Hello all,

We sell ready-to-fly model helicopters and need a digital micro servo for the swashplate of our smallest one. Each helicopter takes two, and with spares that makes 60,000 a year.

The frame is already tooled. Its bay is 8.5 mm wide and 20 mm long. Both end walls have sockets for two 1.3 mm pegs, 1.1 mm long, 4.1 mm apart and 16.7 mm above the servo's underside, and are open below the sockets. The pushrod hooks into a 0.8 mm hole in the servo's arm, 7 mm from the output axis and 26.6 mm above the underside, give or take 0.2. The flight board has a three-way PicoBlade-pattern socket at 1.25 mm pitch, gives 4.8 to 6 V and sends pulses centred on 1520 µs. We need 60 mm of free lead.

At 5 V we want 78 mN m at stall and 60° in 0.06 s unloaded. In flight the pushrod pulls up to 3.7 N. Travel must be at least 50° each way, with less than 2° of free play. The whole servo, with arm and lead, may weigh 5 g.

People fly in damp air and over dusty floors, and they crash. An owner should be able to open the servo with a small screwdriver and change broken drive parts. It shows through the open frame, so please use our black and red.

We can pay 5.50 euros apiece, delivered. A contract maker of hobby electronics will build it. Such firms have presses, lathes, gear cutting, die casting, moulding, sintering and board assembly, and buy in motors, bearings, sensors and fasteners.

Regards,
Product management

# The design

**What the pushrod and the bay ask**

Stall torque puts 78 / 7 = 11 N on the arm's hole, and the flight load of 3.7 N is a third of that. I size teeth and bearings for stall, because a jammed swashplate is normal in a crash. The bay fixes width and length, and the pushrod fixes the height of the arm. The case is 19.8 × 8.4 mm, so the gear wheels can be about 6.8 mm across inside 0.6 mm walls.

**An upright motor, with the sensor under the output**

A motor lying flat would make a lower case, but the pushrod height is fixed, so nothing is gained, and the first gear pair would have to turn a corner. I stand a 6 × 10 mm coreless motor upright at the lead end. That leaves a space of the same height under the output for the position sensor. Both stand on one board near the floor, soldered by their own pins, so the lead is the only wiring in the case.

The sensor is a 6 mm hollow-shaft potentiometer. A magnet and angle chip would not wear, but they cost more, and the price aim decides.

**Five meshes on four axes**

The motor gives 0.6 mN m at stall and 38,000 rpm at 5 V. Five meshes of 10:32, 8:33, 9:26, 9:21 and 8:20 give 222:1. At an assumed 90% a mesh, that makes 0.6 × 222 × 0.59 = 79 mN m. Speed is 38,000 × 6 / 222 = 1,025° a second, or 0.059 s for 60°.

Four meshes would each need about 3.9:1. In a wheel of the same diameter, the last module drops from 0.3 to about 0.2 and tooth stress rises by half. Winning that back takes about 1.3 mm more face, while the dropped mesh saves only 0.95 mm. Finer teeth also lose more of their overlap to bearing play.

Five meshes in a row would need 20.4 mm between the end axes, longer than the case. So the train doubles back: gears 2 and 4 share a pin, and gear 3 turns freely on the output axis. Motor to output is then 3.15 + 4.08 + 4.4 = 11.63 mm.

**Teeth sized for stall**

The last pinion carries 35 mN m at a working radius of 1.26 mm, or 28 N. On a 2.7 mm face at module 0.3, with a form factor of about 0.36, that is 95 MPa. Damp nylon bears about 45 MPa and acetal 65, so neither will do there. Gears 2 and 4 are glass-filled nylon (110 MPa damp); gear 3 and the output gear are glass-filled PBT (135 MPa). The motor pinion, at 20 MPa, stays plain nylon, and gear 1, at 36 MPa, is acetal. Each mesh thus pairs two different plastics, with a film of silicone grease.

Brass would be stronger. The four compound gears hold about 125 mm³, so brass adds 0.9 g and takes the servo to 5.2 g. Thinner wheels could recover that, but cutting every gear costs more than moulding it. The price aim settles it.

**Holding the output without ball bearings**

The output's 4 mm journal runs in a tower on the top cover. At stall the pushrod loads this bearing with about 15 N and the teeth with about 19 N. If they line up, that is 34 / (4 × 0.9) = 9 MPa. A 4 × 7 × 2 mm ball bearing would fit the tower's diameter, but a moulded bore costs nothing extra.

Below, a 1 mm steel shaft (420 stainless, to be hardened, which the model doesn't call for yet) joins the output gear to an acetal coupling, which runs 1.6 mm deep in the deck. The coupling's stem reaches down and turns the potentiometer. Its flange passes a push on the arm to the deck, and a collar on the output gear passes a pull to the tower. A lug on that gear meets stops at 70° each way; the controller uses 60°.

**A case in three mouldings**

One deck in the middle case locates the motor, both gear pins and the output's lower bearing, so a single tool sets their centres. Motor and board go in from below, gears from above. A two-piece case would have to trap both sets at once.

At 60,000 a year all three pieces are injection moulded, in coloured nylon: black covers, red middle. I choose the unfilled grade because it fills 0.6 mm walls more easily. Outer walls have 0.5° or 1° of draft. The top cover's parting line steps up to the middle of the mounting pegs, so its tool needs no slides.

Four 0.9 × 16 mm screws pass through the lower two pieces and reach 2.5 mm into the top cover. Four dowels keep the cover's bearings over the deck's.

**Free play**

Pins and journals run with 0.02 mm of play, and the tower with 0.03 mm, so that it stays free when its nylon dries. I estimate 1.45° at the output with all play taken up, which is 0.18 mm at the pushrod. It depends on correcting the tools after first shots, to 0.005 mm on bores and 0.01 mm on centres.

**Lead, board and control**

The lead has three cores side by side, with about 67 mm free. It leaves on edge through a slot 1.1 mm wide. A 1.7 mm wide bead of hot melt behind the slot takes a pull. The controller measures the supply and is to hold the motor to its 5 V torque, so that a 6 V supply doesn't overload the teeth. When only the pulses stop, it is to hold the last angle.

**Assembly and repair**

1. Press the gear pins into the deck.
2. Press the pinion onto the motor. Solder lead, potentiometer and motor to the board, with the lead already through the bottom cover. The motor is soldered once it is in its seat, where deck and board hold it without glue.
3. Press the coupling onto its shaft and drop both through the deck into the potentiometer.
4. Fit gears 2, 1, 3, 4 and the output gear, then both covers, the screws and the glue.

For repair, a small cross-head screwdriver takes out the arm's screw and the four case screws; the arm pulls off and the top cover lifts. The output gear only slides on its shaft, and the four double gears lift off. For a new motor, the coupling lifts out too. The screwdriver's blade, up to 2.5 mm thick, then goes through the coupling's bearing onto the potentiometer and pushes board, motor and lower cover out downward. Their spare is soldered and glued in a jig shaped like the middle case.

**Check against the brief**

- Bay, pegs: met; 19.8 × 8.4 mm, 22.0 mm over the pegs.
- Arm: met; hole at 7.0 mm, middle of the arm 26.65 mm up.
- Mass: met, 4.3 g.
- Stall torque: missed, and to be tested; 79 mN m worked out, a margin of only 1% that rests on the assumed efficiency and leaves out the voltage lost in the motor's driver. At 0.5 A, 0.1 Ω there uses it up, so the motor needs a winding of fewer, thicker turns, still to be worked out from the driver's resistance and the measured gear drag; it draws more current and loads the teeth more, so the last pinion is to be tested at the new stall torque.
- Speed: probably missed; 0.0585 s leaves out gear drag and the run-up from rest, which together may take only 1.5 ms, while the run-up of such a motor alone usually costs several. Fewer turns also make the motor faster, so the new winding is to be worked out for speed too, then tested.
- Flight pull of 3.7 N: not shown; it bends the last pinion with about 31 MPa, a third of the stall stress, but fatigue at the notched tooth roots and the motor's heat under a lasting pull are still to be worked out. Wear is to be tested.
- Travel: met, 60° each way.
- Free play: to be tested; 1.45° estimated at room humidity. Damp air swells the nylon deck and widens the gear centres; what that adds has yet to be calculated.
- Plug: met on pattern, three ways at 1.25 mm; the order of the socket's contacts is to be asked of product management.
- Supply and pulses: to be tested; reading the pulses, holding the last angle without them and holding the motor to 5 V depend on firmware still to be proved.
- Free lead: met, about 67 mm.
- Dust and damp: to be tested. Lips cover the lower seam along both long sides, but there are no seals.
- Repair: met on the drawing. One small screwdriver turns all five screws; a hexagon socket in the arm's screw would ask for a 1.3 mm key as well. The output gear and the four double gears can be changed singly. Motor, pinion, board and lower cover come out as one spare: the motor sits unglued between deck and board, and its pinion, 2.1 mm across, passes the 2.2 mm hole in the deck. A glued motor would cost the owner the middle case too. The push that frees the board and the motor's hold in a crash are to be tested.
- Colours: met on the case and on the arm, which is black because it shows as much as the case; the bought plug is white.
- Price: not costed; release needs quotes that add up to 5.50 euros or less, delivered. Moulded gears, plain bearings and the potentiometer serve it.

Weak spots: the last pinion has 95 MPa against 110, with no allowance for the notch at its root. A notch that adds 16% uses that up, so gear 4 needs a stronger material, or its pinion and the output gear both need wider faces, sized for the new winding. There is no clutch, so a hard crash can strip teeth. With all play and bending taken up, I estimate that tooth contact ratios fall to 1.07. With a limp arm the rotor could hit someone, which is why the controller is to hold the last angle when only the pulses stop. The arm still goes limp when the supply stops, or when the controller cuts the drive after 2 s of stall. So the flight board must stop the rotor when the tilt no longer obeys, and the rotor's drive must stop by itself when the flight board fails.

**Limp arm, short torque, weak gear**

Stopping the rotor lies outside the servo, so product management has to settle it for the flight board and the rotor's drive. The model that follows has neither that nor the stronger winding, nor a stronger gear 4. All three hold up its release, the limp arm first.

design.py (build123d, millimetres) builds the pieces and their assembly, and ends with product, the parts list, where each made piece names the folder of its shop programs. Its other words: bodies: what moves as one, the first standing still; joins: how the copies of a body hold; joints: a tree, each at 0 in the pose drawn; stops: copies that meet at the end of a range; couples: gears, screws, belts and cables; cables: drawn only; order: each copy with the way it comes from, and how far; show: about six seconds of the product at work; beside: lies by the product; in_place: wound, tied or threaded where it sits; yearly: how many are made in a year; spec: the ratings, loads, sizes and flows of such a product; drives: what moves each axis; tools: tool points with their payload. Part 1 of 2:

FILE: design.py
"""Digital micro servo for the swashplate of a small helicopter, with its horn and horn screw."""
import math
from collections import namedtuple

from build123d import *


# Case: x runs from the output end to the lead end; heights are from the underside
CASE_L, CASE_W, CASE_H = 19.8, 8.4, 23.3
CORNER_R, EDGE_R, BLEND_R = 0.5, 0.12, 0.12
INSIDE_R = 0.25
DRAFT = 0.5
SEAM_Z, DECK_Z, ROOF_Z = 6.5, 14.5, 19.0
LEAD_IN = 0.1

# Gear train from the motor on: the pinion's profile shift, both tip diameters, the backlash that the bearings' play adds to,
# and the clearance at the pinion's root, in modules, which is larger where the wheel's tips are broad
# The contact ratios are 1.24 to 1.39, and 1.07 or more with all play, bending and 0.01 of centre error taken up.
Mesh = namedtuple("Mesh", "module pinion wheel shift centres pinion_d wheel_d backlash clearance")
MESHES = (
    Mesh(0.15, 10, 32, 0.35, 3.15, 1.9, 4.98, 0.025, 0.3),
    Mesh(0.2, 8, 33, 0.45, 4.08, 2.14, 6.75, 0.025, 0.3),
    Mesh(0.25, 9, 26, 0.4, 4.4, 2.93, 6.82, 0.02, 0.3),
    Mesh(0.28, 9, 21, 0.65, 4.4, 3.38, 6.57, 0.01, 0.2),
    Mesh(0.3, 8, 20, 0.55, 4.4, 3.26, 6.76, 0.01, 0.2),
)
PRESSURE_ANGLE, TIP_CLEARANCE = 20, 0.2  # degrees; modules, at the wheels' roots
RATIO = math.prod(mesh.wheel / mesh.pinion for mesh in MESHES)
OUTPUT_X = -5.75
PIN_A_X = OUTPUT_X + MESHES[4].centres
PIN_B_X = PIN_A_X + MESHES[1].centres
MOTOR_X = PIN_B_X + MESHES[0].centres
TRAVEL = 70  # each way to the stops; the controller uses 60 of it

# Gear stack
GEAR_GAP, END_PLAY, HUB_H, PAD_H, PAD_D = 0.15, 0.08, 0.05, 0.1, 1.9
FACE_1, FACE_2, FACE_3, FACE_4, FACE_OUT = 0.8, 0.8, 0.8, 1.4, 2.7
GEAR_2_Z = DECK_Z + PAD_H
GEAR_3_Z = GEAR_2_Z + FACE_2 + GEAR_GAP
GEAR_4_Z = GEAR_3_Z + FACE_3 + GEAR_GAP
OUTPUT_Z = GEAR_4_Z + FACE_4 + GEAR_GAP
GEAR_1_Z = GEAR_3_Z + FACE_1  # its back; its pinion points down
GEAR_CEILING_Z = OUTPUT_Z + FACE_OUT + HUB_H + END_PLAY
PINION_Z, PINION_H = 14.6, 3.4  # it ends just under the roof, which keeps it on the shaft
PINION_HUB_D, PINION_HUB_H = 2.1, 0.75  # a plain hub lets the melt fill round the bore
GATES, GATE_R, WELL_D, WELL_DEPTH = 3, 1.6, 0.9, 0.3  # wells in each wheel's back, which keep the stubs of its gates below the face
PIN_D, PIN_CHAMFER = 0.8, 0.05
PIN_A_L, PIN_A_Z = 10, 11.95  # stall bears on its 1.0 of seat in the cover with 27 MPa
PIN_B_L, PIN_B_Z = 6, 13.7

# Fits, across the bore. As for all fine-pitch gears, the tools are corrected after trial shots to hold 0.005 on bores
# and 0.01 on centres, nylon at room humidity. With all play taken up the output has 1.45 degrees of lost motion.
RUN, TOWER_RUN, SLIDE, PLAY = 0.02, 0.03, 0.01, 0.05  # the tower's larger bore stays free when its nylon dries
PRESS, HEX_PRESS = 0.03, 0.06  # no press fit holds by friction alone: pins and shafts are trapped at both ends, and flats carry the torque
SNUG, RAMP_L = 0.01, 0.4  # how far a socket's flat stands proud, and the ramp that turns the shaft onto it

# Output gear: 20-tooth spline, matched to the horn
SHAFT_TOP_Z, JOURNAL_TOP_Z, JOURNAL_D = 26.5, 23.6, 4.0
SPLINE_TEETH, SPLINE_D, SPLINE_ROOT_D, SPLINE_CHAMFER = 20, 3.75, 3.4, 0.25
HORN_PILOT_D, HORN_PILOT_DEPTH = 1.3, 3.2  # the horn screw grips 2.4 of it and carries no torque
COLLAR_D, LUG_R, LUG_ANGLE = 4.6, 3.25, 30  # thrust collar and stop lug

# Sensor shaft and coupling
SENSOR_D, SENSOR_L, SENSOR_Z = 1.0, 9, 12.6
SENSOR_FLAT, SENSOR_FLAT_L = 0.3, 1.8  # from the axis; at each end
COUPLING_D, NECK_D, BEARING_Z, BEARING_BOSS_D = 2.7, 1.8, 12.4, 4.1  # the output's lower bearing, in a boss under the deck
COUPLING_SWELL = 0.015  # the journal is moulded so much smaller, and grows to size as the sensor shaft is pressed in
THRUST_D, THRUST_T, THRUST_Z = 3.5, 0.4, 14.0  # flange on which a push on the horn passes to the deck
COUPLING_Z, TAIL_D, TAIL_L, TAIL_POINT = 4.2, 2.0, 2.0, 30  # a slender stem reaches down into the potentiometer; its gate's stub clears the floor
TAIL_FLATS, TAIL_OFFSET = 1.3, 0.1  # the flats lie off centre, so that the tail goes in one way only

# Top cover
TOP_WALL = 0.6
TOWER_D, TOWER_EDGE_R = 7.95, 0.3
TOWER_ROOM_D, TOWER_CEILING_Z, STOP_ANGLE = 7.0, 22.3, 30
BOSS_D, BOSS_Z, BOSS_EDGE_R = 4.55, 21.8, 0.15
BOSS_ROOM_D = 3.5
PIP_A_D, PIP_A_Z, PIP_B_D, PIP_B_Z = 1.6, 22.25, 1.7, 20.1
PIP_A_EDGE_R, PIP_A_BLEND_R = 0.2, 0.7  # it runs out into the tower
DIMPLE_X, DIMPLE_D, DIMPLE_DEPTH, GATE_PIP_D = 6.35, 1.7, 0.2, 0.7
PEG_D, PEG_L, PEG_PITCH, PEG_Z = 1.3, 1.1, 4.1, 16.7
PANEL_W, PANEL_SLANT, PANEL_DEPTH = 7.2, 7, 0.12  # where the parting steps up to the pegs
DOWEL_X, DOWEL_Y, DOWEL_D, DOWEL_L, DOWEL_RIB_W = (-3.5, 3.9), 3.3, 0.7, 0.7, 0.85  # the first pair keeps tower and pin A over their seats
KEEPER_X, KEEPER_L, KEEPER_W = 0.65, 0.6, 1.2  # post that holds gear 1 down, clear of the mouth of pin B's socket

# Case screws
SCREW_PITCH_X, SCREW_PITCH_Y = 17.7, 6.4
SCREW_D, SCREW_L, SCREW_HEAD_D, SCREW_HEAD_H = 0.9, 16, 1.5, 0.4
SCREW_THREAD_PITCH, SCREW_THREAD_L = 0.3, 5
SCREW_HOLE_D, SCREW_PILOT_D, SCREW_PILOT_DEPTH, SCREW_BOSS_D = 1.0, 0.7, 3.2, 1.9

# Middle case
DECK_T, ROOM_W, SEAT_H, SEAT_WALL, SEAT_CORNER_R = 1.1, 6.2, 3.0, 0.8, 0.3
LIP_L, LIP_H = SCREW_PITCH_X - SCREW_BOSS_D - 2 * PLAY, 0.6
POST_X, POST_Y, POST_L, POST_W = (-2.5, 2.45), 2.65, 1.2, 1.6
PILOT_Y, PILOT_D, PILOT_L = 2.4, 0.7, 0.9  # on the first pair of posts; they are pressed into the board
PIN_BOSS_D, PIN_BOSS_Z = 2.2, 11.4
SEAT_Z = DECK_Z - DECK_T

# Bottom cover
BOTTOM_DRAFT, BOTTOM_EDGE_R = 1, 0.25
BOTTOM_WALL, FLOOR_T = 0.65, 0.7
RECESS, RECESS_DEPTH, RECESS_R = 2.65, 1.0, 1.3
SLOT_W, SLOT_H, SLOT_L = 1.1, 2.7, 2.6
FLOOR_DIMPLE_D, FLOOR_DIMPLE_DEPTH, FLOOR_GATE_D = 2.5, 0.2, 0.9
LEDGE_X, LEDGE_Y, LEDGE_T, LEDGE_CRUSH = (OUTPUT_X, *POST_X), 2.9, 0.6, 0.04  # the case screws crush them against the board

# Motor, potentiometer and board
MOTOR_D, MOTOR_L, MOTOR_SHAFT_D, MOTOR_SHAFT_L, MOTOR_NOSE_D, MOTOR_NOSE_H = 6, 10, 0.8, 2.6, 2.2, 0.5
MOTOR_FLAT, MOTOR_FLAT_L = 0.25, 1.5
MOTOR_LEAD_D, MOTOR_LEAD_PITCH, MOTOR_LEAD_L = 0.3, 3.0, 1.2
MOTOR_KEY_R, MOTOR_KEY_D, MOTOR_KEY_L = 1.5, 0.6, 0.7  # pip on the rear cap: the motor goes on the board one way only
MOTOR_RPM, MOTOR_STALL, MESH_EFFICIENCY = 38000, 0.0006, 0.9  # at 5 V; N m
WASHER_BORE, WASHER_T = 4.0, 0.1
POT_D, POT_H, POT_FLOOR, POT_ROTOR_D = 6.0, 2.4, 0.3, 3.8
POT_FLOAT = 0.15  # the rotor over its floor, and the tail each way along its slot
POT_PINS, POT_PIN_D, POT_PIN_L = ((-1.75, -1.25), (-2.15, 0), (-1.75, 1.25)), 0.3, 1.2  # from its axis: ground, wiper, 3.3 V
BOARD_L, BOARD_W, BOARD_T, BOARD_R = 17.8, 6.6, 0.8, 3.0
BOARD_TOP_Z = SEAT_Z - MOTOR_L - WASHER_T
BOARD_Z = BOARD_TOP_Z - BOARD_T
WIRE_HOLE_D, WIRE_PITCH, WIRE_ROW_X, WIRE_ROW_Y, KEY_HOLE_D = 0.5, 1.1, -0.25, 2.3, 0.8
LEAD_HOLES = [(WIRE_ROW_X + k * WIRE_PITCH, WIRE_ROW_Y) for k in (1, 0, -1)]  # ground, supply, signal
POT_HOLES = [(OUTPUT_X + x, y) for x, y in POT_PINS]
MOTOR_HOLES = [(MOTOR_X, side * MOTOR_LEAD_PITCH / 2) for side in (-1, 1)]
PILOTS = [(POST_X[0], side * PILOT_Y) for side in (-1, 1)]
BARE_HOLES = [*((at, PILOT_D) for at in PILOTS), ((MOTOR_X + MOTOR_KEY_R, 0), KEY_HOLE_D)]

HUB_D, HUB_HEIGHT, HUB_FLOOR, HUB_HOLE_D = 5.0, 3.3, 0.6, 2.1
ARM_W, ARM_T, LINK_R, LINK_HOLE_D = 3.0, 0.9, 7.0, 0.8
HORN_AT, HORN_HEADING = (-15.0, -14.7), -12
HORN_SCREW_D, HORN_SCREW_L, HORN_SCREW_HEAD_D, HORN_SCREW_HEAD_H, HORN_SCREW_RIM, HORN_SCREW_CROWN_R = 1.5, 3, 2.8, 1.1, 0.3, 0.8
HORN_SCREW_TIP_D, HORN_SCREW_PITCH = 1.1, 0.5
HORN_SCREW_AT, HORN_SCREW_HEADING = (-5.6, -12.9), -52

# Plug: Molex PicoBlade pattern, three ways at 1.25
PLUG_PITCH, PLUG_L, PLUG_W, PLUG_H = 1.25, 3.95, 4.25, 2.2
FLANGE_T, FLANGE_W, FLANGE_H, FLANGE_R = 0.65, 5.2, 2.9, 0.3
CONTACT_L, CONTACT_W, CONTACT_H, CONTACT_INSET = 3.0, 0.85, 1.2, 0.5
PLUG_AT, PLUG_HEADING, PLUG_ROLL = (-21.9, -40.3), 42, -30

# Lead: three cores side by side; places on its middle core, with the twist there
CORE_D = 0.6
FAN_RUN, FAN_Y, FAN_Z = 2.0, -2.3, 1.25  # where the cores part and rise to their holes
BEAD_X, BEAD_L, BEAD_W = 7.9, 1.5, 1.7  # glue behind the slot that takes a pull on the lead
LEAD_RUN = (
    ((4.3, -1.1, 1.25), -80), ((6.1, -0.3, 1.65), -50), ((BEAD_X, 0, 1.5), 0), ((CASE_L / 2, 0, 1.3), 0),
    ((12.4, -0.3, 2.5), 60), ((14.2, -1.5, 4.3), 125), ((16.0, -4.1, 6.0), 170), ((16.6, -7.6, 7.2), 185),
    ((15.2, -10.8, 7.8), 195), ((11.8, -14.0, 7.8), 220), ((5.5, -19.2, 7.0), 290), ((1.0, -22.9, 6.2), 305),
    ((-2.4, -25.9, 5.3), 310), ((-4.3, -28.9, 4.3), 305), ((-5.1, -31.9, 3.3), 305), ((-5.9, -34.5, 2.4), 310),
    ((-8.6, -36.3, 1.6), 315), ((-11.7, -37.9, 1.2), 320), ((-15.3, -39.3, 1.3), 330), ((-18.4, -39.6, 1.9), 355),
)

UP = (Align.CENTER, Align.CENTER, Align.MIN)
DOWN = (Align.CENTER, Align.CENTER, Align.MAX)
FLIP = (180, 0, 0)


def polar(radius, angle):
    return (radius * math.cos(math.radians(angle)), radius * math.sin(math.radians(angle)))


def level(z):
    return Plane.XY.offset(z)


def screw_places():
    return GridLocations(SCREW_PITCH_X, SCREW_PITCH_Y, 2, 2)


def dowel_places():
    return Locations(*((x, side * DOWEL_Y) for x in DOWEL_X for side in (-1, 1)))


def involute(angle):
    return math.tan(angle) - angle


def root_radius(mesh, mate_d, clearance):
    """The root circle clears the tips of the gear that it meshes with."""
    return mesh.centres - mate_d / 2 - clearance * mesh.module


def toothed(mesh, teeth, shift, tip_d, mate_d, clearance, first_tooth):
    """Outline of an involute spur gear with fully rounded roots, with a tooth at the angle first_tooth."""
    pitch, alpha = mesh.module * teeth / 2, math.radians(PRESSURE_ANGLE)
    base, root, tip = pitch * math.cos(alpha), root_radius(mesh, mate_d, clearance), tip_d / 2
    thickness = mesh.module * (math.pi / 2 + 2 * shift * math.tan(alpha)) - mesh.backlash / 2

    def half(radius):
        return math.degrees(thickness / (2 * pitch) + involute(alpha) - involute(math.acos(min(base / radius, 1))))

    start, step = max(root + 0.45 * mesh.module, base), 360 / teeth
    flank = [start + (tip - start) * (k / 5) ** 1.5 for k in range(6)]
    edges = []
    for k in range(teeth):
        at = first_tooth + k * step
        for side in (-1, 1):
            edges.append(Edge.make_spline([Vector(polar(r, at + side * half(r))) for r in flank]))
        edges.append(Edge.make_three_point_arc(polar(tip, at - half(tip)), polar(tip, at), polar(tip, at + half(tip))))
        edges.append(Edge.make_three_point_arc(polar(start, at + half(start)), polar(root, at + step / 2), polar(start, at + step - half(start))))
    return Face(Wire(edges))


def pinion_teeth(mesh, toward):
    """The driving teeth of a mesh; a tooth points toward the wheel."""
    return toothed(mesh, mesh.pinion, mesh.shift, mesh.pinion_d, mesh.wheel_d, mesh.clearance, toward)


def wheel_teeth(mesh, toward):
    """The driven teeth of a mesh, shifted to suit the centres; a gap points toward the pinion."""
    teeth, alpha = mesh.pinion + mesh.wheel, math.radians(PRESSURE_ANGLE)
    working = math.acos(mesh.module * teeth / 2 * math.cos(alpha) / mesh.centres)
    shift = (involute(working) - involute(alpha)) * teeth / (2 * math.tan(alpha)) - mesh.shift
    return toothed(mesh, mesh.wheel, shift, mesh.wheel_d, mesh.pinion_d, TIP_CLEARANCE, toward + 180 / mesh.wheel)


def spline_outline(play=0.0):
    """Rounded serration of the output shaft and the horn."""
    step = 360 / SPLINE_TEETH
    tip, root = (SPLINE_D + play) / 2, (SPLINE_ROOT_D + play) / 2
    return Face(Wire([
        Edge.make_three_point_arc(polar((tip + root) / 2, at - step / 4), polar(radius, at), polar((tip + root) / 2, at + step / 4))
        for k in range(SPLINE_TEETH) for radius, at in ((tip, k * step), (root, (k + 0.5) * step))
    ]))


def sector(inner, outer, start, end):
    """Part of a ring between two angles."""
    arcs = [Edge.make_three_point_arc(polar(r, start), polar(r, (start + end) / 2), polar(r, end)) for r in (inner, outer)]
    return Face(Wire([*arcs, *(Edge.make_line(polar(inner, a), polar(outer, a)) for a in (start, end))]))


def stud(diameter, height, edge_r):
    """A drafted round boss on z = 0, with a rounded top edge and a blend at its foot."""
    foot, top = diameter / 2 + BLEND_R, diameter / 2 - height * math.tan(math.radians(DRAFT))
    with BuildPart(mode=Mode.PRIVATE) as boss:
        with BuildSketch(Plane.XZ) as profile:
            with BuildLine():
                Polyline((diameter / 2, BLEND_R), (top, height), (0, height), (0, -BLEND_R), (foot, -BLEND_R), (foot, 0))
                RadiusArc((foot, 0), (diameter / 2, BLEND_R), 1.2 * BLEND_R)
            make_face()
            fillet(profile.vertices().group_by(Axis.Y)[-1].sort_by(Axis.X)[-1], edge_r)
        revolve(axis=Axis.Z)
    return boss.part


def panel_outline():
    """Across the case: the step by which the top cover's parting rises to the pegs."""
    with BuildSketch(Plane.YZ, mode=Mode.PRIVATE) as panel:
        Trapezoid(PANEL_W, PEG_Z - DECK_Z, 90 - PANEL_SLANT, align=(Align.CENTER, Align.MIN))
    return panel.sketch


def make_top_cover():
    """z = 0 is the rim that stands on the deck."""
    roof, ceiling, gear_ceiling = ROOF_Z - DECK_Z, ROOF_Z - DECK_Z - TOP_WALL, GEAR_CEILING_Z - DECK_Z
    room_w, peg_z, bore = CASE_W - 2 * TOP_WALL, PEG_Z - DECK_Z, JOURNAL_D + TOWER_RUN
    with BuildPart() as cover:
        with BuildSketch():
            RectangleRounded(CASE_L, CASE_W, CORNER_R)
        extrude(amount=roof, taper=DRAFT)
        fillet(cover.edges().group_by(Axis.Z)[-1], EDGE_R)

        # Tower, boss and the pips over the gear pins
        for x, d, top, edge in (
            (PIN_B_X, PIP_B_D, PIP_B_Z, BOSS_EDGE_R),
            (PIN_A_X, BOSS_D, BOSS_Z, BOSS_EDGE_R),
            (OUTPUT_X, TOWER_D, CASE_H, TOWER_EDGE_R),
        ):
            with Locations((x, 0, roof)):
                add(stud(d, top - ROOF_Z, edge))
        with BuildPart():
            with BuildSketch(level(BOSS_Z - DECK_Z)) as drop:
                with Locations((PIN_A_X, 0)):
                    Circle(PIP_A_D / 2)
                with Locations((OUTPUT_X, 0)):
                    Circle(TOWER_D / 2 - BLEND_R)
                fillet(drop.vertices().filter_by(lambda corner: abs(corner.Y) > BLEND_R), PIP_A_BLEND_R)
            pip = extrude(amount=PIP_A_Z - BOSS_Z)
            fillet(pip.edges().group_by(Axis.Z)[-1], PIP_A_EDGE_R)

        # Parting panels and mounting pegs at both ends
        for side in (-1, 1):
            with BuildPart(mode=Mode.SUBTRACT):
                with BuildSketch(level(peg_z)), Locations((side * (CASE_L / 2 - PANEL_DEPTH + PEG_L), 0)):
                    Rectangle(2 * PEG_L, CASE_W)
                extrude(amount=-peg_z, taper=-DRAFT)
                extrude(panel_outline(), amount=CASE_L, both=True, mode=Mode.INTERSECT)
            with BuildPart():
                with BuildSketch(Plane.YZ.offset(side * (CASE_L / 2 - TOP_WALL / 2))), Locations((0, peg_z)), GridLocations(PEG_PITCH, 0, 2, 1):
                    Circle(PEG_D / 2)
                pegs = extrude(amount=side * (PEG_L + TOP_WALL / 2))
                fillet(pegs.edges().filter_by(GeomType.CIRCLE).group_by(Axis.X)[-1 if side > 0 else 0], BOSS_EDGE_R)

        # Gear room, round at the output end so that the corners take screws
        with BuildPart(mode=Mode.SUBTRACT):
            with BuildSketch(), Locations((OUTPUT_X, 0)):
                Circle(room_w / 2)
                Rectangle(CASE_L / 2 - TOP_WALL - OUTPUT_X, room_w, align=(Align.MIN, Align.CENTER))
            room = extrude(amount=ceiling, taper=DRAFT)
            fillet(room.edges().group_by(Axis.Z)[-1], LEAD_IN)
        for x, d, top in ((OUTPUT_X, TOWER_ROOM_D, TOWER_CEILING_Z - DECK_Z), (PIN_A_X, BOSS_ROOM_D, gear_ceiling)):
            with BuildPart(mode=Mode.SUBTRACT):
                with BuildSketch(level(ceiling)), Locations((x, 0)):
                    Circle(d / 2)
                room = extrude(amount=top - ceiling, taper=DRAFT)
                fillet(room.edges().sort_by(Axis.Z)[-1], BOSS_EDGE_R)

        # Stops for the output gear's lug
        stop = 180 - TRAVEL - LUG_ANGLE / 2
        for start in (stop - STOP_ANGLE, -stop):
            rib = sector(COLLAR_D / 2 + GEAR_GAP, (TOWER_ROOM_D + TOP_WALL) / 2, start, start + STOP_ANGLE)
            extrude(Pos(OUTPUT_X, 0, gear_ceiling + END_PLAY) * rib, amount=TOWER_CEILING_Z - GEAR_CEILING_Z, dir=(0, 0, 1))

        # Screw bosses, dowels and the keeper of gear 1
        with BuildSketch(level(ceiling)):
            with Locations((SCREW_PITCH_X / 2, 0)), GridLocations(0, SCREW_PITCH_Y, 1, 2):
                Circle(SCREW_BOSS_D / 2)
            for side in (-1, 1):
                with Locations(*((x, side * (DOWEL_Y + TOP_WALL / 4)) for x in DOWEL_X)):
                    SlotCenterToCenter(TOP_WALL / 2, DOWEL_RIB_W, rotation=90)
        extrude(amount=-ceiling, taper=DRAFT)
        with dowel_places():
            Cylinder(DOWEL_D / 2, DOWEL_L, align=DOWN)
        chamfer(cover.faces().group_by(Axis.Z)[0].edges(), LEAD_IN)
        with BuildSketch(level(ceiling)), Locations((PIN_B_X + KEEPER_X, 0)):
            Rectangle(KEEPER_L, KEEPER_W, align=(Align.MIN, Align.CENTER))
        extrude(amount=GEAR_1_Z + END_PLAY - DECK_Z - ceiling, taper=DRAFT)

        # Output bearing, pin sockets and pilot holes
        with Locations((OUTPUT_X, 0, TOWER_CEILING_Z - DECK_Z)):
            Cylinder(bore / 2, CASE_H - TOWER_CEILING_Z, align=UP, mode=Mode.SUBTRACT)
            Cone(bore / 2 + LEAD_IN, bore / 2, LEAD_IN, align=UP, mode=Mode.SUBTRACT)
        for x, lead_in, mouth, end in (
            (PIN_A_X, LEAD_IN / 2, gear_ceiling, PIN_A_Z + PIN_A_L),
            (PIN_B_X, 2 * LEAD_IN, ceiling, PIN_B_Z + PIN_B_L),
        ):
            with Locations(Location((x, 0, mouth), FLIP)):  # the pins push in, size for size
                CounterSinkHole(PIN_D / 2, PIN_D / 2 + lead_in, end + PLAY - DECK_Z - mouth, 90)
        with screw_places():
            Cylinder(SCREW_PILOT_D / 2, SCREW_PILOT_DEPTH, align=UP, mode=Mode.SUBTRACT)
            Cone(SCREW_D / 2, SCREW_PILOT_D / 2, SCREW_THREAD_PITCH, align=UP, mode=Mode.SUBTRACT)

        with Locations((DIMPLE_X, 0, ceiling)):
            Cone(DIMPLE_D / 2, DIMPLE_D / 2 + DIMPLE_DEPTH, DIMPLE_DEPTH, align=DOWN)
        with Locations((DIMPLE_X, 0, roof - DIMPLE_DEPTH)):
            Cone(DIMPLE_D / 2 - DIMPLE_DEPTH, DIMPLE_D / 2, DIMPLE_DEPTH, align=UP, mode=Mode.SUBTRACT)
            Cone(GATE_PIP_D / 2, GATE_PIP_D / 4, DIMPLE_DEPTH, align=UP)
    return cover.part


def middle_room():
    """Outline of the room that the motor passes on its way in."""
    with BuildSketch(mode=Mode.PRIVATE) as room:
        with Locations(((OUTPUT_X + MOTOR_X) / 2, 0)):
            SlotCenterToCenter(MOTOR_X - OUTPUT_X, ROOM_W)
    return room.sketch


def make_middle_case():
    """z = 0 is the seam with the bottom cover."""
    deck, seat = DECK_Z - SEAM_Z, SEAT_Z - SEAM_Z
    mouth = seat - SEAT_H
    with BuildPart() as case:
        with BuildSketch():
            RectangleRounded(CASE_L, CASE_W, CORNER_R)
        extrude(amount=deck, taper=DRAFT)

        # Lips that locate the bottom cover, and the room
        with BuildSketch():
            Rectangle(LIP_L, CASE_W - 2 * BOTTOM_WALL - PLAY)
        lips = extrude(amount=-LIP_H, taper=2 * DRAFT)
        chamfer(lips.edges().group_by(Axis.Z)[0], LEAD_IN)
        with BuildPart(mode=Mode.SUBTRACT):
            extrude(Pos(0, 0, -LIP_H) * middle_room(), amount=seat + LIP_H, taper=DRAFT)
            with BuildSketch(level(mouth)), Locations((MOTOR_X, 0)):
                Circle(MOTOR_D / 2 + SEAT_WALL)
            extrude(amount=SEAT_H, taper=-DRAFT, mode=Mode.SUBTRACT)

        # Seat of the motor
        with BuildPart(mode=Mode.SUBTRACT):
            with Locations((MOTOR_X, 0, mouth)):
                plug = Cylinder((MOTOR_D + PLAY) / 2, SEAT_H, align=UP)
            fillet(plug.edges().sort_by(Axis.Z)[-1], SEAT_CORNER_R)

        # Posts that the board is clamped against, and its pilots
        with BuildSketch(level(seat)), Locations(*((x, 0) for x in POST_X)), GridLocations(0, 2 * POST_Y, 1, 2):
            Rectangle(POST_L, POST_W)
        extrude(amount=BOARD_TOP_Z - SEAT_Z, taper=DRAFT)
        with Locations(*((*at, BOARD_TOP_Z - SEAM_Z) for at in PILOTS)):
            Cylinder((PILOT_D + PRESS) / 2, PILOT_L, align=DOWN)
        chamfer(case.faces().group_by(Axis.Z)[0].edges(), 2 * LEAD_IN)

        # Deck: bosses, thrust pad, hexagonal pin seats that crush tight, coupling bearing, motor pilot, dowel holes
        for x, d, foot in ((OUTPUT_X, BEARING_BOSS_D, BEARING_Z), (PIN_A_X, PIN_BOSS_D, PIN_BOSS_Z)):
            with BuildSketch(level(seat)), Locations((x, 0)):
                Circle(d / 2)
            extrude(amount=foot - SEAT_Z, taper=2 * DRAFT)
        with Locations((PIN_A_X, 0, deck)):
            Cylinder(PAD_D / 2, PAD_H, align=UP)
        for x, top, foot in ((PIN_A_X, deck + PAD_H, PIN_A_Z), (PIN_B_X, deck, PIN_B_Z)):
            with BuildSketch(level(top)), Locations((x, 0)):
                RegularPolygon((PIN_D - HEX_PRESS) / 2, 6, major_radius=False)
            extrude(amount=foot - SEAM_Z - top, mode=Mode.SUBTRACT)
            with Locations((x, 0, top)):
                Cone((PIN_D - LEAD_IN) / 2, (PIN_D + LEAD_IN) / 2, LEAD_IN, align=DOWN, mode=Mode.SUBTRACT)
        with Locations((OUTPUT_X, 0, deck)):
            CounterBoreHole((COUPLING_D + RUN) / 2, THRUST_D / 2 + GEAR_GAP, DECK_Z - THRUST_Z, DECK_Z - BEARING_Z)
        with Locations((MOTOR_X, 0, deck)):
            Hole((MOTOR_NOSE_D + SLIDE) / 2, DECK_T)
        with Locations((0, 0, deck)), dowel_places():  # size for size
            Hole(DOWEL_D / 2, DOWEL_L + END_PLAY)
        for height in (0, deck):  # screw holes, drafted from both sides
            with BuildSketch(level(deck / 2)), screw_places():
                Circle(SCREW_HOLE_D / 2)
            extrude(amount=height - deck / 2, taper=-DRAFT, mode=Mode.SUBTRACT)
    return case.part


def lead_slot():
    """The slot in the bottom cover's end wall and floor."""
    with BuildPart(mode=Mode.PRIVATE) as slot:
        with BuildSketch(), Locations((CASE_L / 2, 0)):
            SlotOverall(2 * SLOT_L, SLOT_W)
        extrude(amount=SLOT_H, taper=DRAFT)
    return slot.part


def make_bottom_cover():
    """z = 0 is the underside."""
    with BuildPart() as cover:
        with BuildSketch(level(SEAM_Z)):
            RectangleRounded(CASE_L, CASE_W, CORNER_R)
        extrude(amount=-SEAM_Z, taper=BOTTOM_DRAFT)
        with BuildSketch(level(RECESS_DEPTH)), GridLocations(CASE_L, CASE_W, 2, 2):  # recesses for the screws' heads
            RectangleRounded(2 * RECESS, 2 * RECESS, RECESS_R)
        extrude(amount=-RECESS_DEPTH, taper=-2 * DRAFT, mode=Mode.SUBTRACT)
        fillet(cover.edges().group_by(Axis.Z)[0], BOTTOM_EDGE_R)

        # Room, with steps over the screw recesses, screw bosses and the board's ledges
        with BuildPart(mode=Mode.SUBTRACT):
            with BuildSketch(level(SEAM_Z)):
                RectangleRounded(CASE_L - 2 * BOTTOM_WALL, CASE_W - 2 * BOTTOM_WALL, CORNER_R)
            room = extrude(amount=FLOOR_T - SEAM_Z, taper=BOTTOM_DRAFT)
            fillet(room.edges().group_by(Axis.Z)[0], INSIDE_R)
            with BuildSketch(level(RECESS_DEPTH + FLOOR_T)), GridLocations(CASE_L, CASE_W, 2, 2):
                RectangleRounded(2 * (RECESS + BOTTOM_WALL), 2 * (RECESS + BOTTOM_WALL), RECESS_R + BOTTOM_WALL)
            extrude(amount=-RECESS_DEPTH - FLOOR_T, taper=-DRAFT, mode=Mode.SUBTRACT)
            with BuildSketch(level(SEAM_Z)), screw_places():
                Circle(SCREW_BOSS_D / 2)
            extrude(amount=-SEAM_Z, taper=-DRAFT, mode=Mode.SUBTRACT)
            with BuildSketch(), Locations(*((x, 0) for x in LEDGE_X)), GridLocations(0, CASE_W, 1, 2):
                Rectangle(LEDGE_T, CASE_W - 2 * LEDGE_Y)
            extrude(amount=BOARD_Z + LEDGE_CRUSH, taper=DRAFT, mode=Mode.SUBTRACT)
            with Locations((0, 0, FLOOR_T)):
                Cone(FLOOR_DIMPLE_D / 2 + 2 * FLOOR_DIMPLE_DEPTH, FLOOR_DIMPLE_D / 2, FLOOR_DIMPLE_DEPTH, align=UP, mode=Mode.SUBTRACT)

        with BuildSketch(level(RECESS_DEPTH)), screw_places():
            Circle(SCREW_HOLE_D / 2)
        extrude(amount=SEAM_Z - RECESS_DEPTH, taper=-DRAFT, mode=Mode.SUBTRACT)
        add(lead_slot(), mode=Mode.SUBTRACT)
        Cone(FLOOR_DIMPLE_D / 2, FLOOR_DIMPLE_D / 2 - FLOOR_DIMPLE_DEPTH, FLOOR_DIMPLE_DEPTH, align=UP, mode=Mode.SUBTRACT)
        with Locations((0, 0, FLOOR_DIMPLE_DEPTH)):
            Cylinder(FLOOR_GATE_D / 2, FLOOR_DIMPLE_DEPTH / 2, align=DOWN)
    return cover.part


def gate_wells():
    """Wells in a ring, from a wheel's back at z = 0 upward."""
    with BuildPart(mode=Mode.PRIVATE) as wells:
        with BuildSketch(), PolarLocations(GATE_R, GATES):
            Circle(WELL_D / 2)
        extrude(amount=WELL_DEPTH, taper=4 * DRAFT)
    return wells.part


def compound_gear(number, face, height, shaft_d, wheel_toward, pinion_toward):
    """The wheel of one mesh, from z = 0, under the pinion of the next, which ends in a thrust hub."""
    driven, driving = MESHES[number - 1], MESHES[number]
    with BuildPart() as gear:
        extrude(wheel_teeth(driven, wheel_toward), amount=face, dir=(0, 0, 1))
        extrude(Pos(0, 0, face) * pinion_teeth(driving, pinion_toward), amount=height - face - HUB_H, dir=(0, 0, 1))
        with Locations((0, 0, height)):
            Cylinder(root_radius(driving, driving.wheel_d, driving.clearance) - RUN, HUB_H, align=DOWN)
        with Locations(Rotation(*FLIP)):
            CounterSinkHole((shaft_d + RUN) / 2, shaft_d / 2 + LEAD_IN, height, 90)
        add(gate_wells(), mode=Mode.SUBTRACT)
    return gear.part


def make_gear_1():
    return compound_gear(1, FACE_1, GEAR_1_Z - DECK_Z, PIN_D, 0, 180)


def make_gear_2():
    return compound_gear(2, FACE_2, GEAR_4_Z - GEAR_2_Z, PIN_D, 0, 180)


def make_gear_3():
    return compound_gear(3, FACE_3, OUTPUT_Z - END_PLAY - GEAR_3_Z, SENSOR_D, 0, 0)


def make_gear_4():
    return compound_gear(4, FACE_4, GEAR_CEILING_Z - END_PLAY - GEAR_4_Z, PIN_D, 180, 180)


def flatted_socket(diameter, fit, flat, depth, flat_l):
    """Seat for a shaft's flatted end, from a mouth at z = 0 upward. The shaft slides and turns freely
    until the ramp has brought its flat round; only beyond that is the bore larger than the shaft by fit (negative: tight)."""
    guide, ramp = (diameter + SLIDE) / 2, max(depth - flat_l, 0)
    with BuildPart(mode=Mode.PRIVATE) as socket:
        Cylinder(guide, ramp + RAMP_L, align=UP)
        Cylinder((diameter + fit) / 2, depth, align=UP)
        with BuildSketch(Plane.XZ):
            Polygon((flat - SNUG, depth), (flat - SNUG, ramp + RAMP_L), (guide + SLIDE, ramp), (guide + SLIDE, depth), align=None)
        extrude(amount=diameter, both=True, mode=Mode.SUBTRACT)
        Cone(guide + LEAD_IN, guide - SLIDE, LEAD_IN, align=UP)
    return socket.part


def make_motor_pinion():
    """Its blind bore stops on the end of the motor's shaft."""
    with BuildPart() as pinion:
        Cylinder(PINION_HUB_D / 2, PINION_HUB_H, align=UP)
        extrude(Pos(0, 0, PINION_HUB_H) * pinion_teeth(MESHES[0], 180), amount=PINION_H - PINION_HUB_H, dir=(0, 0, 1))
        add(flatted_socket(MOTOR_SHAFT_D, -PRESS, MOTOR_FLAT, SEAT_Z + MOTOR_SHAFT_L - PINION_Z, MOTOR_FLAT_L), mode=Mode.SUBTRACT)
    return pinion.part


def make_output_gear():
    """z = 0 is the wheel's underside. It slides on the sensor shaft, snug on the flat only, so that it can be changed."""
    top, journal, collar = SHAFT_TOP_Z - OUTPUT_Z, JOURNAL_TOP_Z - OUTPUT_Z, TOWER_CEILING_Z - END_PLAY - OUTPUT_Z
    with BuildPart() as gear:
        # Splined end, chamfered for the horn
        extrude(Pos(0, 0, journal) * spline_outline(), amount=top - journal, dir=(0, 0, 1))
        with BuildSketch(Plane.XZ):
            Polygon((SPLINE_D / 2 - SPLINE_CHAMFER, top), (SPLINE_D / 2 + SPLINE_CHAMFER, top - 2 * SPLINE_CHAMFER), (SPLINE_D / 2 + SPLINE_CHAMFER, top), align=None)
        revolve(axis=Axis.Z, mode=Mode.SUBTRACT)

        # Journal, thrust collar, pilot of the horn screw, stop lug, wheel and the sensor shaft's socket
        with Locations((0, 0, FACE_OUT)):
            Cylinder(JOURNAL_D / 2, journal - FACE_OUT, align=UP)
            Cylinder(COLLAR_D / 2, collar - FACE_OUT, align=UP)
        with Locations((0, 0, top)):
            CounterSinkHole(HORN_PILOT_D / 2, HORN_PILOT_D / 2 + LEAD_IN, HORN_PILOT_DEPTH, 90)
        lug = sector(JOURNAL_D / 2, LUG_R, 180 - LUG_ANGLE / 2, 180 + LUG_ANGLE / 2)
        extrude(Pos(0, 0, FACE_OUT) * lug, amount=collar - PLAY - FACE_OUT, dir=(0, 0, 1))
        extrude(wheel_teeth(MESHES[4], 0), amount=FACE_OUT, dir=(0, 0, 1))
        add(gate_wells(), mode=Mode.SUBTRACT)
        add(flatted_socket(SENSOR_D, SLIDE, SENSOR_FLAT, SENSOR_Z + SENSOR_L - OUTPUT_Z, SENSOR_FLAT_L), mode=Mode.SUBTRACT)
    return gear.part


def make_sensor_shaft():
    with BuildPart() as shaft:
        Cylinder(SENSOR_D / 2, SENSOR_L, align=UP)
        chamfer(shaft.edges().filter_by(GeomType.CIRCLE), LEAD_IN)
        with Locations((SENSOR_FLAT, 0, 0), (SENSOR_FLAT, 0, SENSOR_L)):
            Box(SENSOR_D, SENSOR_D, 2 * SENSOR_FLAT_L, align=(Align.MIN, Align.CENTER, Align.CENTER), mode=Mode.SUBTRACT)
    return shaft.part


def tail_outline(diameter):
    """The two flats by which the coupling turns the potentiometer; they slide in its rotor, size for size."""
    with BuildSketch(mode=Mode.PRIVATE) as tail:
        Circle(diameter / 2)
        with Locations((TAIL_OFFSET, 0)):
            Rectangle(TAIL_FLATS, 2 * diameter, mode=Mode.INTERSECT)
    return tail.sketch


def make_sensor_coupling():
    """z = 0 is the end of the tail. Journal and flange run in the deck, and the neck carries gear 3."""
    top, thrust, journal = GEAR_3_Z - COUPLING_Z, THRUST_Z - COUPLING_Z, BEARING_Z - 2 * LEAD_IN - COUPLING_Z
    with BuildPart() as coupling:
        with BuildSketch(level(RAMP_L)) as tail:
            add(tail_outline(TAIL_D))
        extrude(amount=TAIL_L - RAMP_L)
        extrude(tail.sketch, amount=-RAMP_L, taper=TAIL_POINT)
        with BuildSketch(level(TAIL_L)):
            Circle(TAIL_D / 2)
        extrude(amount=journal - TAIL_L, taper=-2 * DRAFT)
        with BuildPart():
            with Locations((0, 0, journal)):
                bearing = Cylinder((COUPLING_D - COUPLING_SWELL) / 2, thrust - journal, align=UP)
            chamfer(bearing.edges().sort_by(Axis.Z)[0], 2 * LEAD_IN)
        with Locations((0, 0, thrust)):
            Cylinder(THRUST_D / 2, THRUST_T, align=UP)
            Cylinder(NECK_D / 2, top - thrust, align=UP)
        with Locations(Location((0, 0, top), FLIP)):
            add(flatted_socket(SENSOR_D, -PRESS, SENSOR_FLAT, GEAR_3_Z - SENSOR_Z, SENSOR_FLAT_L), mode=Mode.SUBTRACT)
    return coupling.part


def make_horn():
    """z = 0 is the face that the screw bears on. The socket presses onto the spline."""
    with BuildPart() as horn:
        with BuildSketch():
            Circle(HUB_D / 2)
        extrude(amount=HUB_HEIGHT, taper=DRAFT)
        fillet(horn.edges().sort_by(Axis.Z)[-1], BOSS_EDGE_R)
        with BuildSketch(), Locations((LINK_R / 2, 0)):
            SlotCenterToCenter(LINK_R, ARM_W)
        extrude(amount=ARM_T, taper=2 * DRAFT)
        extrude(Pos(0, 0, HUB_FLOOR) * spline_outline(-PRESS), amount=HUB_HEIGHT, dir=(0, 0, 1), mode=Mode.SUBTRACT)
        with Locations((0, 0, HUB_HEIGHT)):
            Cone(SPLINE_D / 2 - SPLINE_CHAMFER, SPLINE_D / 2 + PLAY, SPLINE_CHAMFER + PLAY, align=DOWN, mode=Mode.SUBTRACT)
        with Locations((0, 0, ARM_T)):
            Hole(HUB_HOLE_D / 2)
        with Locations((LINK_R, 0, ARM_T)):
            Hole(LINK_HOLE_D / 2)
    return horn.part


def make_control_board():
    """The bare board. Its front, with the small parts, is +z and faces the floor; motor and potentiometer stand on its back."""
    with BuildPart() as board:
        with BuildSketch():
            RectangleRounded(BOARD_L, BOARD_W, BOARD_R)
            with Locations(*LEAD_HOLES, *POT_HOLES, *MOTOR_HOLES):
                Circle(WIRE_HOLE_D / 2, mode=Mode.SUBTRACT)
            for at, diameter in BARE_HOLES:
                with Locations(at):
                    Circle(diameter / 2, mode=Mode.SUBTRACT)
        extrude(amount=BOARD_T)
    return board.part


def make_motor_can():
    """Coreless motor: the front face lies on z = 0, and two pins and a polarising pip stand on the rear cap."""
    cap_depth, rim = 0.4, 0.5
    with BuildPart() as can:
        Cylinder(MOTOR_D / 2, MOTOR_L, align=DOWN)
        fillet(can.edges().sort_by(Axis.Z)[-1], SEAT_CORNER_R + LEAD_IN)
        Cylinder(MOTOR_NOSE_D / 2, MOTOR_NOSE_H, align=UP)
        with Locations((0, 0, -MOTOR_L)):
            Cylinder(MOTOR_D / 2 - rim, cap_depth, align=UP, mode=Mode.SUBTRACT)
        with Locations((0, 0, cap_depth - MOTOR_L)), GridLocations(0, MOTOR_LEAD_PITCH, 1, 2):
            Cylinder(MOTOR_LEAD_D / 2, MOTOR_LEAD_L + cap_depth, align=DOWN)
        with Locations((MOTOR_KEY_R, 0, cap_depth - MOTOR_L)):
            Cylinder(MOTOR_KEY_D / 2, MOTOR_KEY_L + cap_depth, align=DOWN)
        with Locations((0, 0, MOTOR_NOSE_H)):
            Hole((MOTOR_SHAFT_D + SLIDE) / 2, MOTOR_L - 1.5)
    return can.part


def make_motor_shaft():
    with BuildPart() as shaft:
        with Locations((0, 0, MOTOR_SHAFT_L)):
            Cylinder(MOTOR_SHAFT_D / 2, MOTOR_SHAFT_L + MOTOR_L - 2, align=DOWN)
        chamfer(shaft.edges().sort_by(Axis.Z)[-1], LEAD_IN)
        with Locations((MOTOR_FLAT, 0, MOTOR_SHAFT_L)):
            Box(MOTOR_SHAFT_D, MOTOR_SHAFT_D, MOTOR_FLAT_L, align=(Align.MIN, Align.CENTER, Align.MAX), mode=Mode.SUBTRACT)
    return shaft.part


def make_insulating_washer():
    with BuildPart() as washer:
        Cylinder(MOTOR_D / 2, WASHER_T, align=UP)
        Hole(WASHER_BORE / 2)
    return washer.part


def make_pot_body():
    """Hollow-shaft potentiometer for board mounting: it stands on z = 0, on three pins."""
    with BuildPart() as body:
        Cylinder(POT_D / 2, POT_H, align=UP)
        chamfer(body.edges().sort_by(Axis.Z)[-1], SEAT_CORNER_R)
        with Locations(*POT_PINS):
            Cylinder(POT_PIN_D / 2, POT_PIN_L, align=DOWN)
        with Locations((0, 0, POT_H)):
            Hole((POT_ROTOR_D + RUN) / 2, POT_H - POT_FLOOR)
    return body.part


def make_pot_rotor():
    """It runs in its body, which keeps the wiper true to the track. The tail slides along its slot, and across it the coupling's stem gives."""
    with BuildPart() as rotor:
        with BuildSketch(level(POT_FLOOR + POT_FLOAT)):
            Circle(POT_ROTOR_D / 2)
            add(tail_outline(TAIL_D + 2 * POT_FLOAT), mode=Mode.SUBTRACT)
        extrude(amount=POT_H - POT_FLOOR - POT_FLOAT)
        chamfer(rotor.faces().sort_by(Axis.Z)[-1].inner_wires()[0].edges(), 2 * LEAD_IN)
    return rotor.part


def make_gear_pin(length):
    with BuildPart() as pin:
        Cylinder(PIN_D / 2, length, align=UP)
        chamfer(pin.edges().filter_by(GeomType.CIRCLE), PIN_CHAMFER)
    return pin.part


def make_lead_glue():
    """A bead of hot melt, shot in through the slot and up to the board. It is wider than the slot and bears on the end wall."""
    cover = make_bottom_cover()
    with BuildPart() as bead:
        with Locations((BEAD_X, 0, FLOOR_T)):
            Box(BEAD_L, BEAD_W, BOARD_Z - FLOOR_T, align=(Align.MIN, Align.CENTER, Align.MIN))
        with Locations((BEAD_X, 0, LEAD_RUN[2][0][2])):
            Box(BEAD_L, CORE_D + PLAY, 3 * CORE_D + PLAY, align=(Align.MIN, Align.CENTER, Align.CENTER), mode=Mode.SUBTRACT)
        add(cover, mode=Mode.SUBTRACT)
    return bead.part


def make_case_screw():
    """Pan-head tapping screw with a cross recess."""
    point = SCREW_THREAD_PITCH
    with BuildPart() as screw:
        Cylinder(SCREW_HEAD_D / 2, SCREW_HEAD_H, align=UP)
        fillet(screw.edges().sort_by(Axis.Z)[-1], SCREW_HEAD_H / 2)
        with BuildSketch(level(SCREW_HEAD_H)):
            Rectangle(SCREW_D, SCREW_D / 4)
            Rectangle(SCREW_D / 4, SCREW_D)
        extrude(amount=-SCREW_HEAD_H * 0.75, mode=Mode.SUBTRACT)
        Cylinder(SCREW_D / 2, SCREW_L - point, align=DOWN)
        with Locations((0, 0, -SCREW_L)):
            Cone(SCREW_D / 4, SCREW_D / 2, point, align=UP)
    return screw.part


def make_horn_screw():
    """Pan-head tapping screw; its cross recess is as wide as the case screws', so that one screwdriver turns both."""
    head, shank, tip = HORN_SCREW_HEAD_D / 2, HORN_SCREW_D / 2, HORN_SCREW_TIP_D / 2
    with BuildPart() as screw:
        with BuildSketch(Plane.XZ):
            with BuildLine():
                crown = (HORN_SCREW_CROWN_R, HORN_SCREW_HEAD_H)
                Polyline(crown, (0, HORN_SCREW_HEAD_H), (0, -HORN_SCREW_L), (tip, -HORN_SCREW_L), (shank, shank - tip - HORN_SCREW_L), (shank, 0), (head, 0), (head, HORN_SCREW_RIM))
                RadiusArc((head, HORN_SCREW_RIM), crown, -head)
            make_face()
        revolve(axis=Axis.Z)
        with BuildSketch(level(HORN_SCREW_HEAD_H)):
            Rectangle(SCREW_D, SCREW_D / 4)
            Rectangle(SCREW_D / 4, SCREW_D)
        extrude(amount=HORN_SCREW_RIM - HORN_SCREW_HEAD_H, mode=Mode.SUBTRACT)
    return screw.part


def make_plug_housing():
    """The wires enter the face x = 0; the plug mates toward -x."""
    rib_l, rib_w, rib_h, ramp_l, ramp_h, notch_l, notch_h, pin_hole = 3.5, 0.3, 0.7, 1.1, 0.35, 0.5, 0.15, 0.45
    rear = (Align.MAX, Align.CENTER, Align.CENTER)
    with BuildPart() as housing:
        Box(FLANGE_T, FLANGE_W, FLANGE_H, align=rear)
        fillet(housing.edges().filter_by(Axis.X), FLANGE_R)
        Box(PLUG_L, PLUG_W, PLUG_H, align=rear)
        Box(rib_l, PLUG_W + 2 * rib_w, rib_h, align=rear)  # polarising ribs
        with BuildSketch(Plane.XZ):  # friction lock
            Polygon((-FLANGE_T, -PLUG_H / 2), (-FLANGE_T - ramp_l, -PLUG_H / 2), (-FLANGE_T, -PLUG_H / 2 - ramp_h), align=None)
        extrude(amount=PLUG_W / 2, both=True)
        with BuildSketch(Plane.XZ), Locations((-FLANGE_T - ramp_l, -PLUG_H / 2)):  # notch where the lock begins
            Polygon((0, 0), (-notch_l / 2, notch_h), (-2 * notch_l, 0), align=None)
        extrude(amount=PLUG_W / 2, both=True, mode=Mode.SUBTRACT)
        with GridLocations(0, PLUG_PITCH, 1, 3):
            Box(CONTACT_INSET + CONTACT_L, CONTACT_W, CONTACT_H, align=rear, mode=Mode.SUBTRACT)
            Box(PLUG_L, pin_hole, 2 * pin_hole, align=rear, mode=Mode.SUBTRACT)
    return housing.part


def make_plug_contact():
    """Crimp contact: the wire enters at x = 0."""
    strip = 0.12
    rear = (Align.MAX, Align.CENTER, Align.CENTER)
    with BuildPart() as contact:
        Box(CONTACT_L, CONTACT_W, CONTACT_H, align=rear)
        with Locations((-CONTACT_L / 2, 0, 0)):
            Box(CONTACT_L / 2, CONTACT_W - 2 * strip, CONTACT_H - 2 * strip, align=rear, mode=Mode.SUBTRACT)
        with BuildSketch(Plane.YZ):
            Circle(CORE_D / 2)
        extrude(amount=-CONTACT_L / 3, mode=Mode.SUBTRACT)
    return contact.part


HORN_SCREW_TILT = math.degrees(math.atan2((HORN_SCREW_HEAD_D - HORN_SCREW_D) / 2, HORN_SCREW_L - (HORN_SCREW_D - HORN_SCREW_TIP_D) / 2))
HORN_SCREW_PLACE = Pos(*HORN_SCREW_AT, polar(HORN_SCREW_HEAD_D / 2, HORN_SCREW_TILT)[0]) * Rot(0, 0, HORN_SCREW_HEADING) * Rot(0, 90 - HORN_SCREW_TILT, 0)
PLUG_Z = polar(FLANGE_H / 2 - FLANGE_R, PLUG_ROLL)[0] - polar(FLANGE_W / 2 - FLANGE_R, PLUG_ROLL)[1] + FLANGE_R
PLUG_PLACE = Pos(*PLUG_AT, PLUG_Z) * Rot(0, 0, PLUG_HEADING) * Rot(PLUG_ROLL, 0, 0)
CONTACT_PLACES = [PLUG_PLACE * Pos(-CONTACT_INSET, k * PLUG_PITCH, 0) for k in (-1, 0, 1)]


def way(points, first, last):
    """A cable's way through points on the case, with its directions at both ends."""
    points = [Vector(p) for p in points]
    inner = [((b - a).normalized() + (c - b).normalized()) for a, b, c in zip(points, points[1:], points[2:])]
    rounded = lambda v: [round(c, 3) for c in v]
    return [["case", rounded(p), rounded(d.normalized())] for p, d in zip(points, (Vector(first), *inner, Vector(last)))]


def lead_core(k):
    """Core 0 (ground), 1 (supply) or 2 (signal) of the lead, from its hole in the board to its contact."""
    x, y = LEAD_HOLES[k][0], -LEAD_HOLES[k][1]
    fan = [Vector(LEAD_HOLES[n][0] + FAN_RUN, FAN_Y + n * CORE_D, FAN_Z) for n in range(3)]
    middle = [fan[1], *(Vector(p) for p, _ in LEAD_RUN), PLUG_PLACE.position]
    points = [(x, y, BOARD_Z), fan[k]]
    for before, here, after, (_, twist) in zip(middle, middle[1:], middle[2:], LEAD_RUN):
        along = (after - before).normalized()
        left = Vector(0, 0, 1).cross(along).normalized()
        down, sideways = polar(CORE_D, twist)
        points.append(here + (left.cross(along) * down - left * sideways) * (k - 1))
    crimp = CONTACT_PLACES[k]
    toward_fan = fan[k] - Vector(x, y, BOARD_Z)
    return way([*points, crimp.position], toward_fan + Vector(0, 0, 1.5 * toward_fan.Z), -crimp.x_axis.direction)

if __name__ == "__main__":
    case_screw, contact = make_case_screw(), make_plug_contact()
    assembly = Compound(children=[
        Location((0, 0, SEAM_Z)) * make_middle_case(),  # Middle case-1
        Location((0, 0, DECK_Z)) * make_top_cover(),  # Top cover-1
        Location((0, 0, 0)) * make_bottom_cover(),  # Bottom cover-1
        *[place * Location((0, 0, RECESS_DEPTH), FLIP) * case_screw for place in screw_places()],  # Case screw
        Location((PIN_A_X, 0, PIN_A_Z)) * make_gear_pin(PIN_A_L),  # Long gear pin-1
        Location((PIN_B_X, 0, PIN_B_Z)) * make_gear_pin(PIN_B_L),  # Short gear pin-1
        Location((MOTOR_X, 0, SEAT_Z)) * make_motor_can(),  # Motor can-1
        Location((MOTOR_X, 0, SEAT_Z)) * make_motor_shaft(),  # Motor shaft-1
        Location((MOTOR_X, 0, PINION_Z)) * make_motor_pinion(),  # Motor pinion-1
        Location((PIN_B_X, 0, GEAR_1_Z), FLIP) * make_gear_1(),  # First gear-1
        Location((PIN_A_X, 0, GEAR_2_Z)) * make_gear_2(),  # Second gear-1
        Location((OUTPUT_X, 0, GEAR_3_Z)) * make_gear_3(),  # Third gear-1
        Location((PIN_A_X, 0, GEAR_4_Z)) * make_gear_4(),  # Fourth gear-1
        Location((OUTPUT_X, 0, OUTPUT_Z)) * make_output_gear(),  # Output gear-1
        Location((OUTPUT_X, 0, SENSOR_Z)) * make_sensor_shaft(),  # Sensor shaft-1
        Location((OUTPUT_X, 0, COUPLING_Z)) * make_sensor_coupling(),  # Sensor coupling-1
        Location((OUTPUT_X, 0, BOARD_TOP_Z)) * make_pot_body(),  # Potentiometer body-1
        Location((OUTPUT_X, 0, BOARD_TOP_Z)) * make_pot_rotor(),  # Potentiometer rotor-1
        Location((MOTOR_X, 0, BOARD_TOP_Z)) * make_insulating_washer(),  # Insulating washer-1
        Location((0, 0, BOARD_TOP_Z), FLIP) * make_control_board(),  # Control board-1
        Location((0, 0, 0)) * make_lead_glue(),  # Lead glue-1
        PLUG_PLACE * make_plug_housing(),  # Plug housing-1
        *[place * contact for place in CONTACT_PLACES],  # Plug contact
        Location((*HORN_AT, 0), (0, 0, HORN_HEADING)) * make_horn(),  # Horn-1
        HORN_SCREW_PLACE * make_horn_screw(),  # Horn screw-1
    ])

# The motor is ordered with a 5 V winding, a short flatted shaft and a rear cap for board mounting
MOTOR = "coreless motor 6 x 10, shaft 0.8 with a flat, board pins, 5 V, 38000 rpm, stall 0.6 mN m at 0.5 A"
POT = "hollow-shaft potentiometer 6 mm for board mounting, 5k linear, 200 degrees, rotor guided in its body"
PLUG = "crimp plug 3-way 1.25 mm, Molex PicoBlade pattern, with its contacts, 1 A"
BLACK, RED, WHITE = "#2b2b2d plastic", "#b81c2e plastic", "#ececea plastic"
STALL = MOTOR_STALL * RATIO * MESH_EFFICIENCY ** len(MESHES)  # N m at the output
NO_LOAD_SPEED = MOTOR_RPM * 6 / RATIO  # degrees a second
CASE_SCREWS = [f"Case screw-{k}" for k in (1, 2, 3, 4)]
CONTACTS = [f"Plug contact-{k}" for k in (1, 2, 3)]
ABOVE, BELOW = [0, 0, 1], [0, 0, -1]
# Joint, x of its axis and geared copy, from the motor to the output
TRAIN = (
    ("motor", MOTOR_X, "Motor pinion-1"),
    ("first gear", PIN_B_X, "First gear-1"),
    ("second gear", PIN_A_X, "Second gear-1"),
    ("third gear", OUTPUT_X, "Third gear-1"),
    ("fourth gear", PIN_A_X, "Fourth gear-1"),
    ("output", OUTPUT_X, "Output gear-1"),
)

product = {
    "name": "Digital micro servo",
    "yearly": 60000,
    "pieces": {
        # The case is of plain nylon, as the glass-filled grade doesn't fill its 0.6 walls
        "Top cover": {"folder": "top_cover", "material": "PA6", "finish": BLACK},
        "Middle case": {"folder": "middle_case", "material": "PA6", "finish": RED},
        "Bottom cover": {"folder": "bottom_cover", "material": "PA6", "finish": BLACK},
        # Unlike plastics run on each other in turn. Teeth, pins and journals get a film of silicone grease, which isn't drawn
        # With the whole stall load on one tooth's tip, the six gears are bent with 20, 36, 78, 92, 95 and 93 MPa; the controller holds the
        # motor to its 5 V torque. Damp nylon bears 45 and acetal 65, so the last three meshes take glass-filled nylon (110 damp) and PBT (135).
        "Motor pinion": {"folder": "motor_pinion", "material": "PA6", "finish": WHITE},
        "First gear": {"folder": "first_gear", "material": "acetal (POM)", "finish": WHITE},
        "Second gear": {"folder": "second_gear", "material": "PA6-GF30", "finish": WHITE},
        "Third gear": {"folder": "third_gear", "material": "PBT-GF30", "finish": WHITE},
        "Fourth gear": {"folder": "fourth_gear", "material": "PA6-GF30", "finish": WHITE},
        "Output gear": {"folder": "output_gear", "material": "PBT-GF30", "finish": WHITE},
        "Sensor shaft": {"folder": "sensor_shaft", "material": "stainless steel 420", "finish": "stainless steel"},
        "Sensor coupling": {"folder": "sensor_coupling", "material": "acetal (POM)", "finish": WHITE},
        "Horn": {"folder": "horn", "material": "acetal (POM)", "finish": BLACK},
        "Control board": {"folder": "control_board", "material": "FR4", "finish": "green plastic"},
        "Case screw": {"bought": "micro pan head tapping screw 0.9 x 16, cross recess", "material": "steel", "finish": "blackened steel", "grams": 0.085,
                       "threads": [{"male": True, "d": SCREW_D, "pitch": -SCREW_THREAD_PITCH, "from": [0, 0, SCREW_THREAD_L - SCREW_L], "to": [0, 0, -SCREW_L]}]},
        "Long gear pin": {"bought": "miniature pin 0.8 x 10, hardened and ground", "material": "hardened stainless steel", "finish": "steel", "grams": 0.039},
        "Short gear pin": {"bought": "miniature pin 0.8 x 6, hardened and ground", "material": "hardened stainless steel", "finish": "steel", "grams": 0.023},
        "Motor can": {"bought": MOTOR, "material": "steel, nickel plated", "finish": "nickel", "grams": 1.1},
        "Motor shaft": {"bought": MOTOR, "material": "stainless steel", "finish": "steel", "grams": 0.04},
        "Potentiometer body": {"bought": POT, "material": "PBT with a carbon track and tinned brass pins", "finish": "black plastic", "grams": 0.15},
        "Potentiometer rotor": {"bought": POT, "material": "PBT with a nickel silver wiper", "finish": "grey plastic", "grams": 0.02},
        "Insulating washer": {"bought": "self-adhesive polyimide washer 6 x 4 x 0.1", "material": "polyimide", "finish": "#c47a12 plastic", "grams": 0.002},
        "Lead glue": {"bought": "hot-melt potting resin", "material": "polyamide resin", "finish": BLACK, "grams": 0.004},
        "Plug housing": {"bought": PLUG, "material": "PA66", "finish": WHITE, "grams": 0.04},
        "Plug contact": {"bought": PLUG, "material": "phosphor bronze, tinned", "finish": "tin", "grams": 0.01},
        "Horn screw": {"bought": "pan head tapping screw 1.5 x 3, cross recess as in the case screws", "material": "steel", "finish": "blackened steel", "grams": 0.08,
                       "threads": [{"male": True, "d": HORN_SCREW_D, "pitch": -HORN_SCREW_PITCH, "from": [0, 0, 0], "to": [0, 0, -HORN_SCREW_L]}]},
    },
    "bodies": {
        "case": [],
        "output": ["Output gear-1", "Sensor shaft-1", "Sensor coupling-1", "Potentiometer rotor-1"],
        **{name: [copy] for name, _, copy in TRAIN[1:-1]},
        "motor": ["Motor shaft-1", "Motor pinion-1"],
    },
    "joins": [
        ["Long gear pin-1", "Middle case-1", "press"],
        ["Short gear pin-1", "Middle case-1", "press"],
        # Deck and board hold the motor without glue, so that it comes out with the board as a spare
        ["Insulating washer-1", "Motor can-1", "glue"],
        ["Control board-1", "Motor can-1", "solder"],
        ["Control board-1", "Potentiometer body-1", "solder"],
        ["Control board-1", "Middle case-1", "press"],
        ["Motor pinion-1", "Motor shaft-1", "press"],
        ["Sensor shaft-1", "Sensor coupling-1", "press"],
        ["Lead glue-1", "Bottom cover-1", "glue"],
    ],
    # The output runs in the tower and, by the sensor shaft and its coupling, in the deck; collar and flange take its thrust.
    # Output gear and potentiometer rotor are keyed on by their flats.
    "joints": [
        {"name": "output", "type": "hinge", "on": "case", "moves": "output", "at": [OUTPUT_X, 0, TOWER_CEILING_Z], "axis": ABOVE, "range": [-TRAVEL, TRAVEL]},
        *[{"name": name, "type": "hinge", "on": "case", "moves": name, "at": [x, 0, GEAR_3_Z], "axis": ABOVE} for name, x, _ in TRAIN[-2::-1]],
    ],
    "stops": [{"joint": "output", "at": side * TRAVEL, "between": ["Output gear-1", "Top cover-1"]} for side in (-1, 1)],
    "couples": [
        {"follows": fast[0], "drive": slow[0], "ratio": -mesh.wheel / mesh.pinion, "between": [fast[2], slow[2]]}
        for fast, slow, mesh in zip(TRAIN, TRAIN[1:], MESHES)
    ][::-1],
    "drives": [{"joint": "output", "by": ["Motor can-1", "Motor shaft-1"], "rated": round(STALL / 3, 3), "peak": round(STALL, 3), "speed": round(NO_LOAD_SPEED, -2), "brake": False}],
    "tools": [{"on": "Output gear-1", "at": [OUTPUT_X, 0, SHAFT_TOP_Z], "payload_kg": 0.38}],
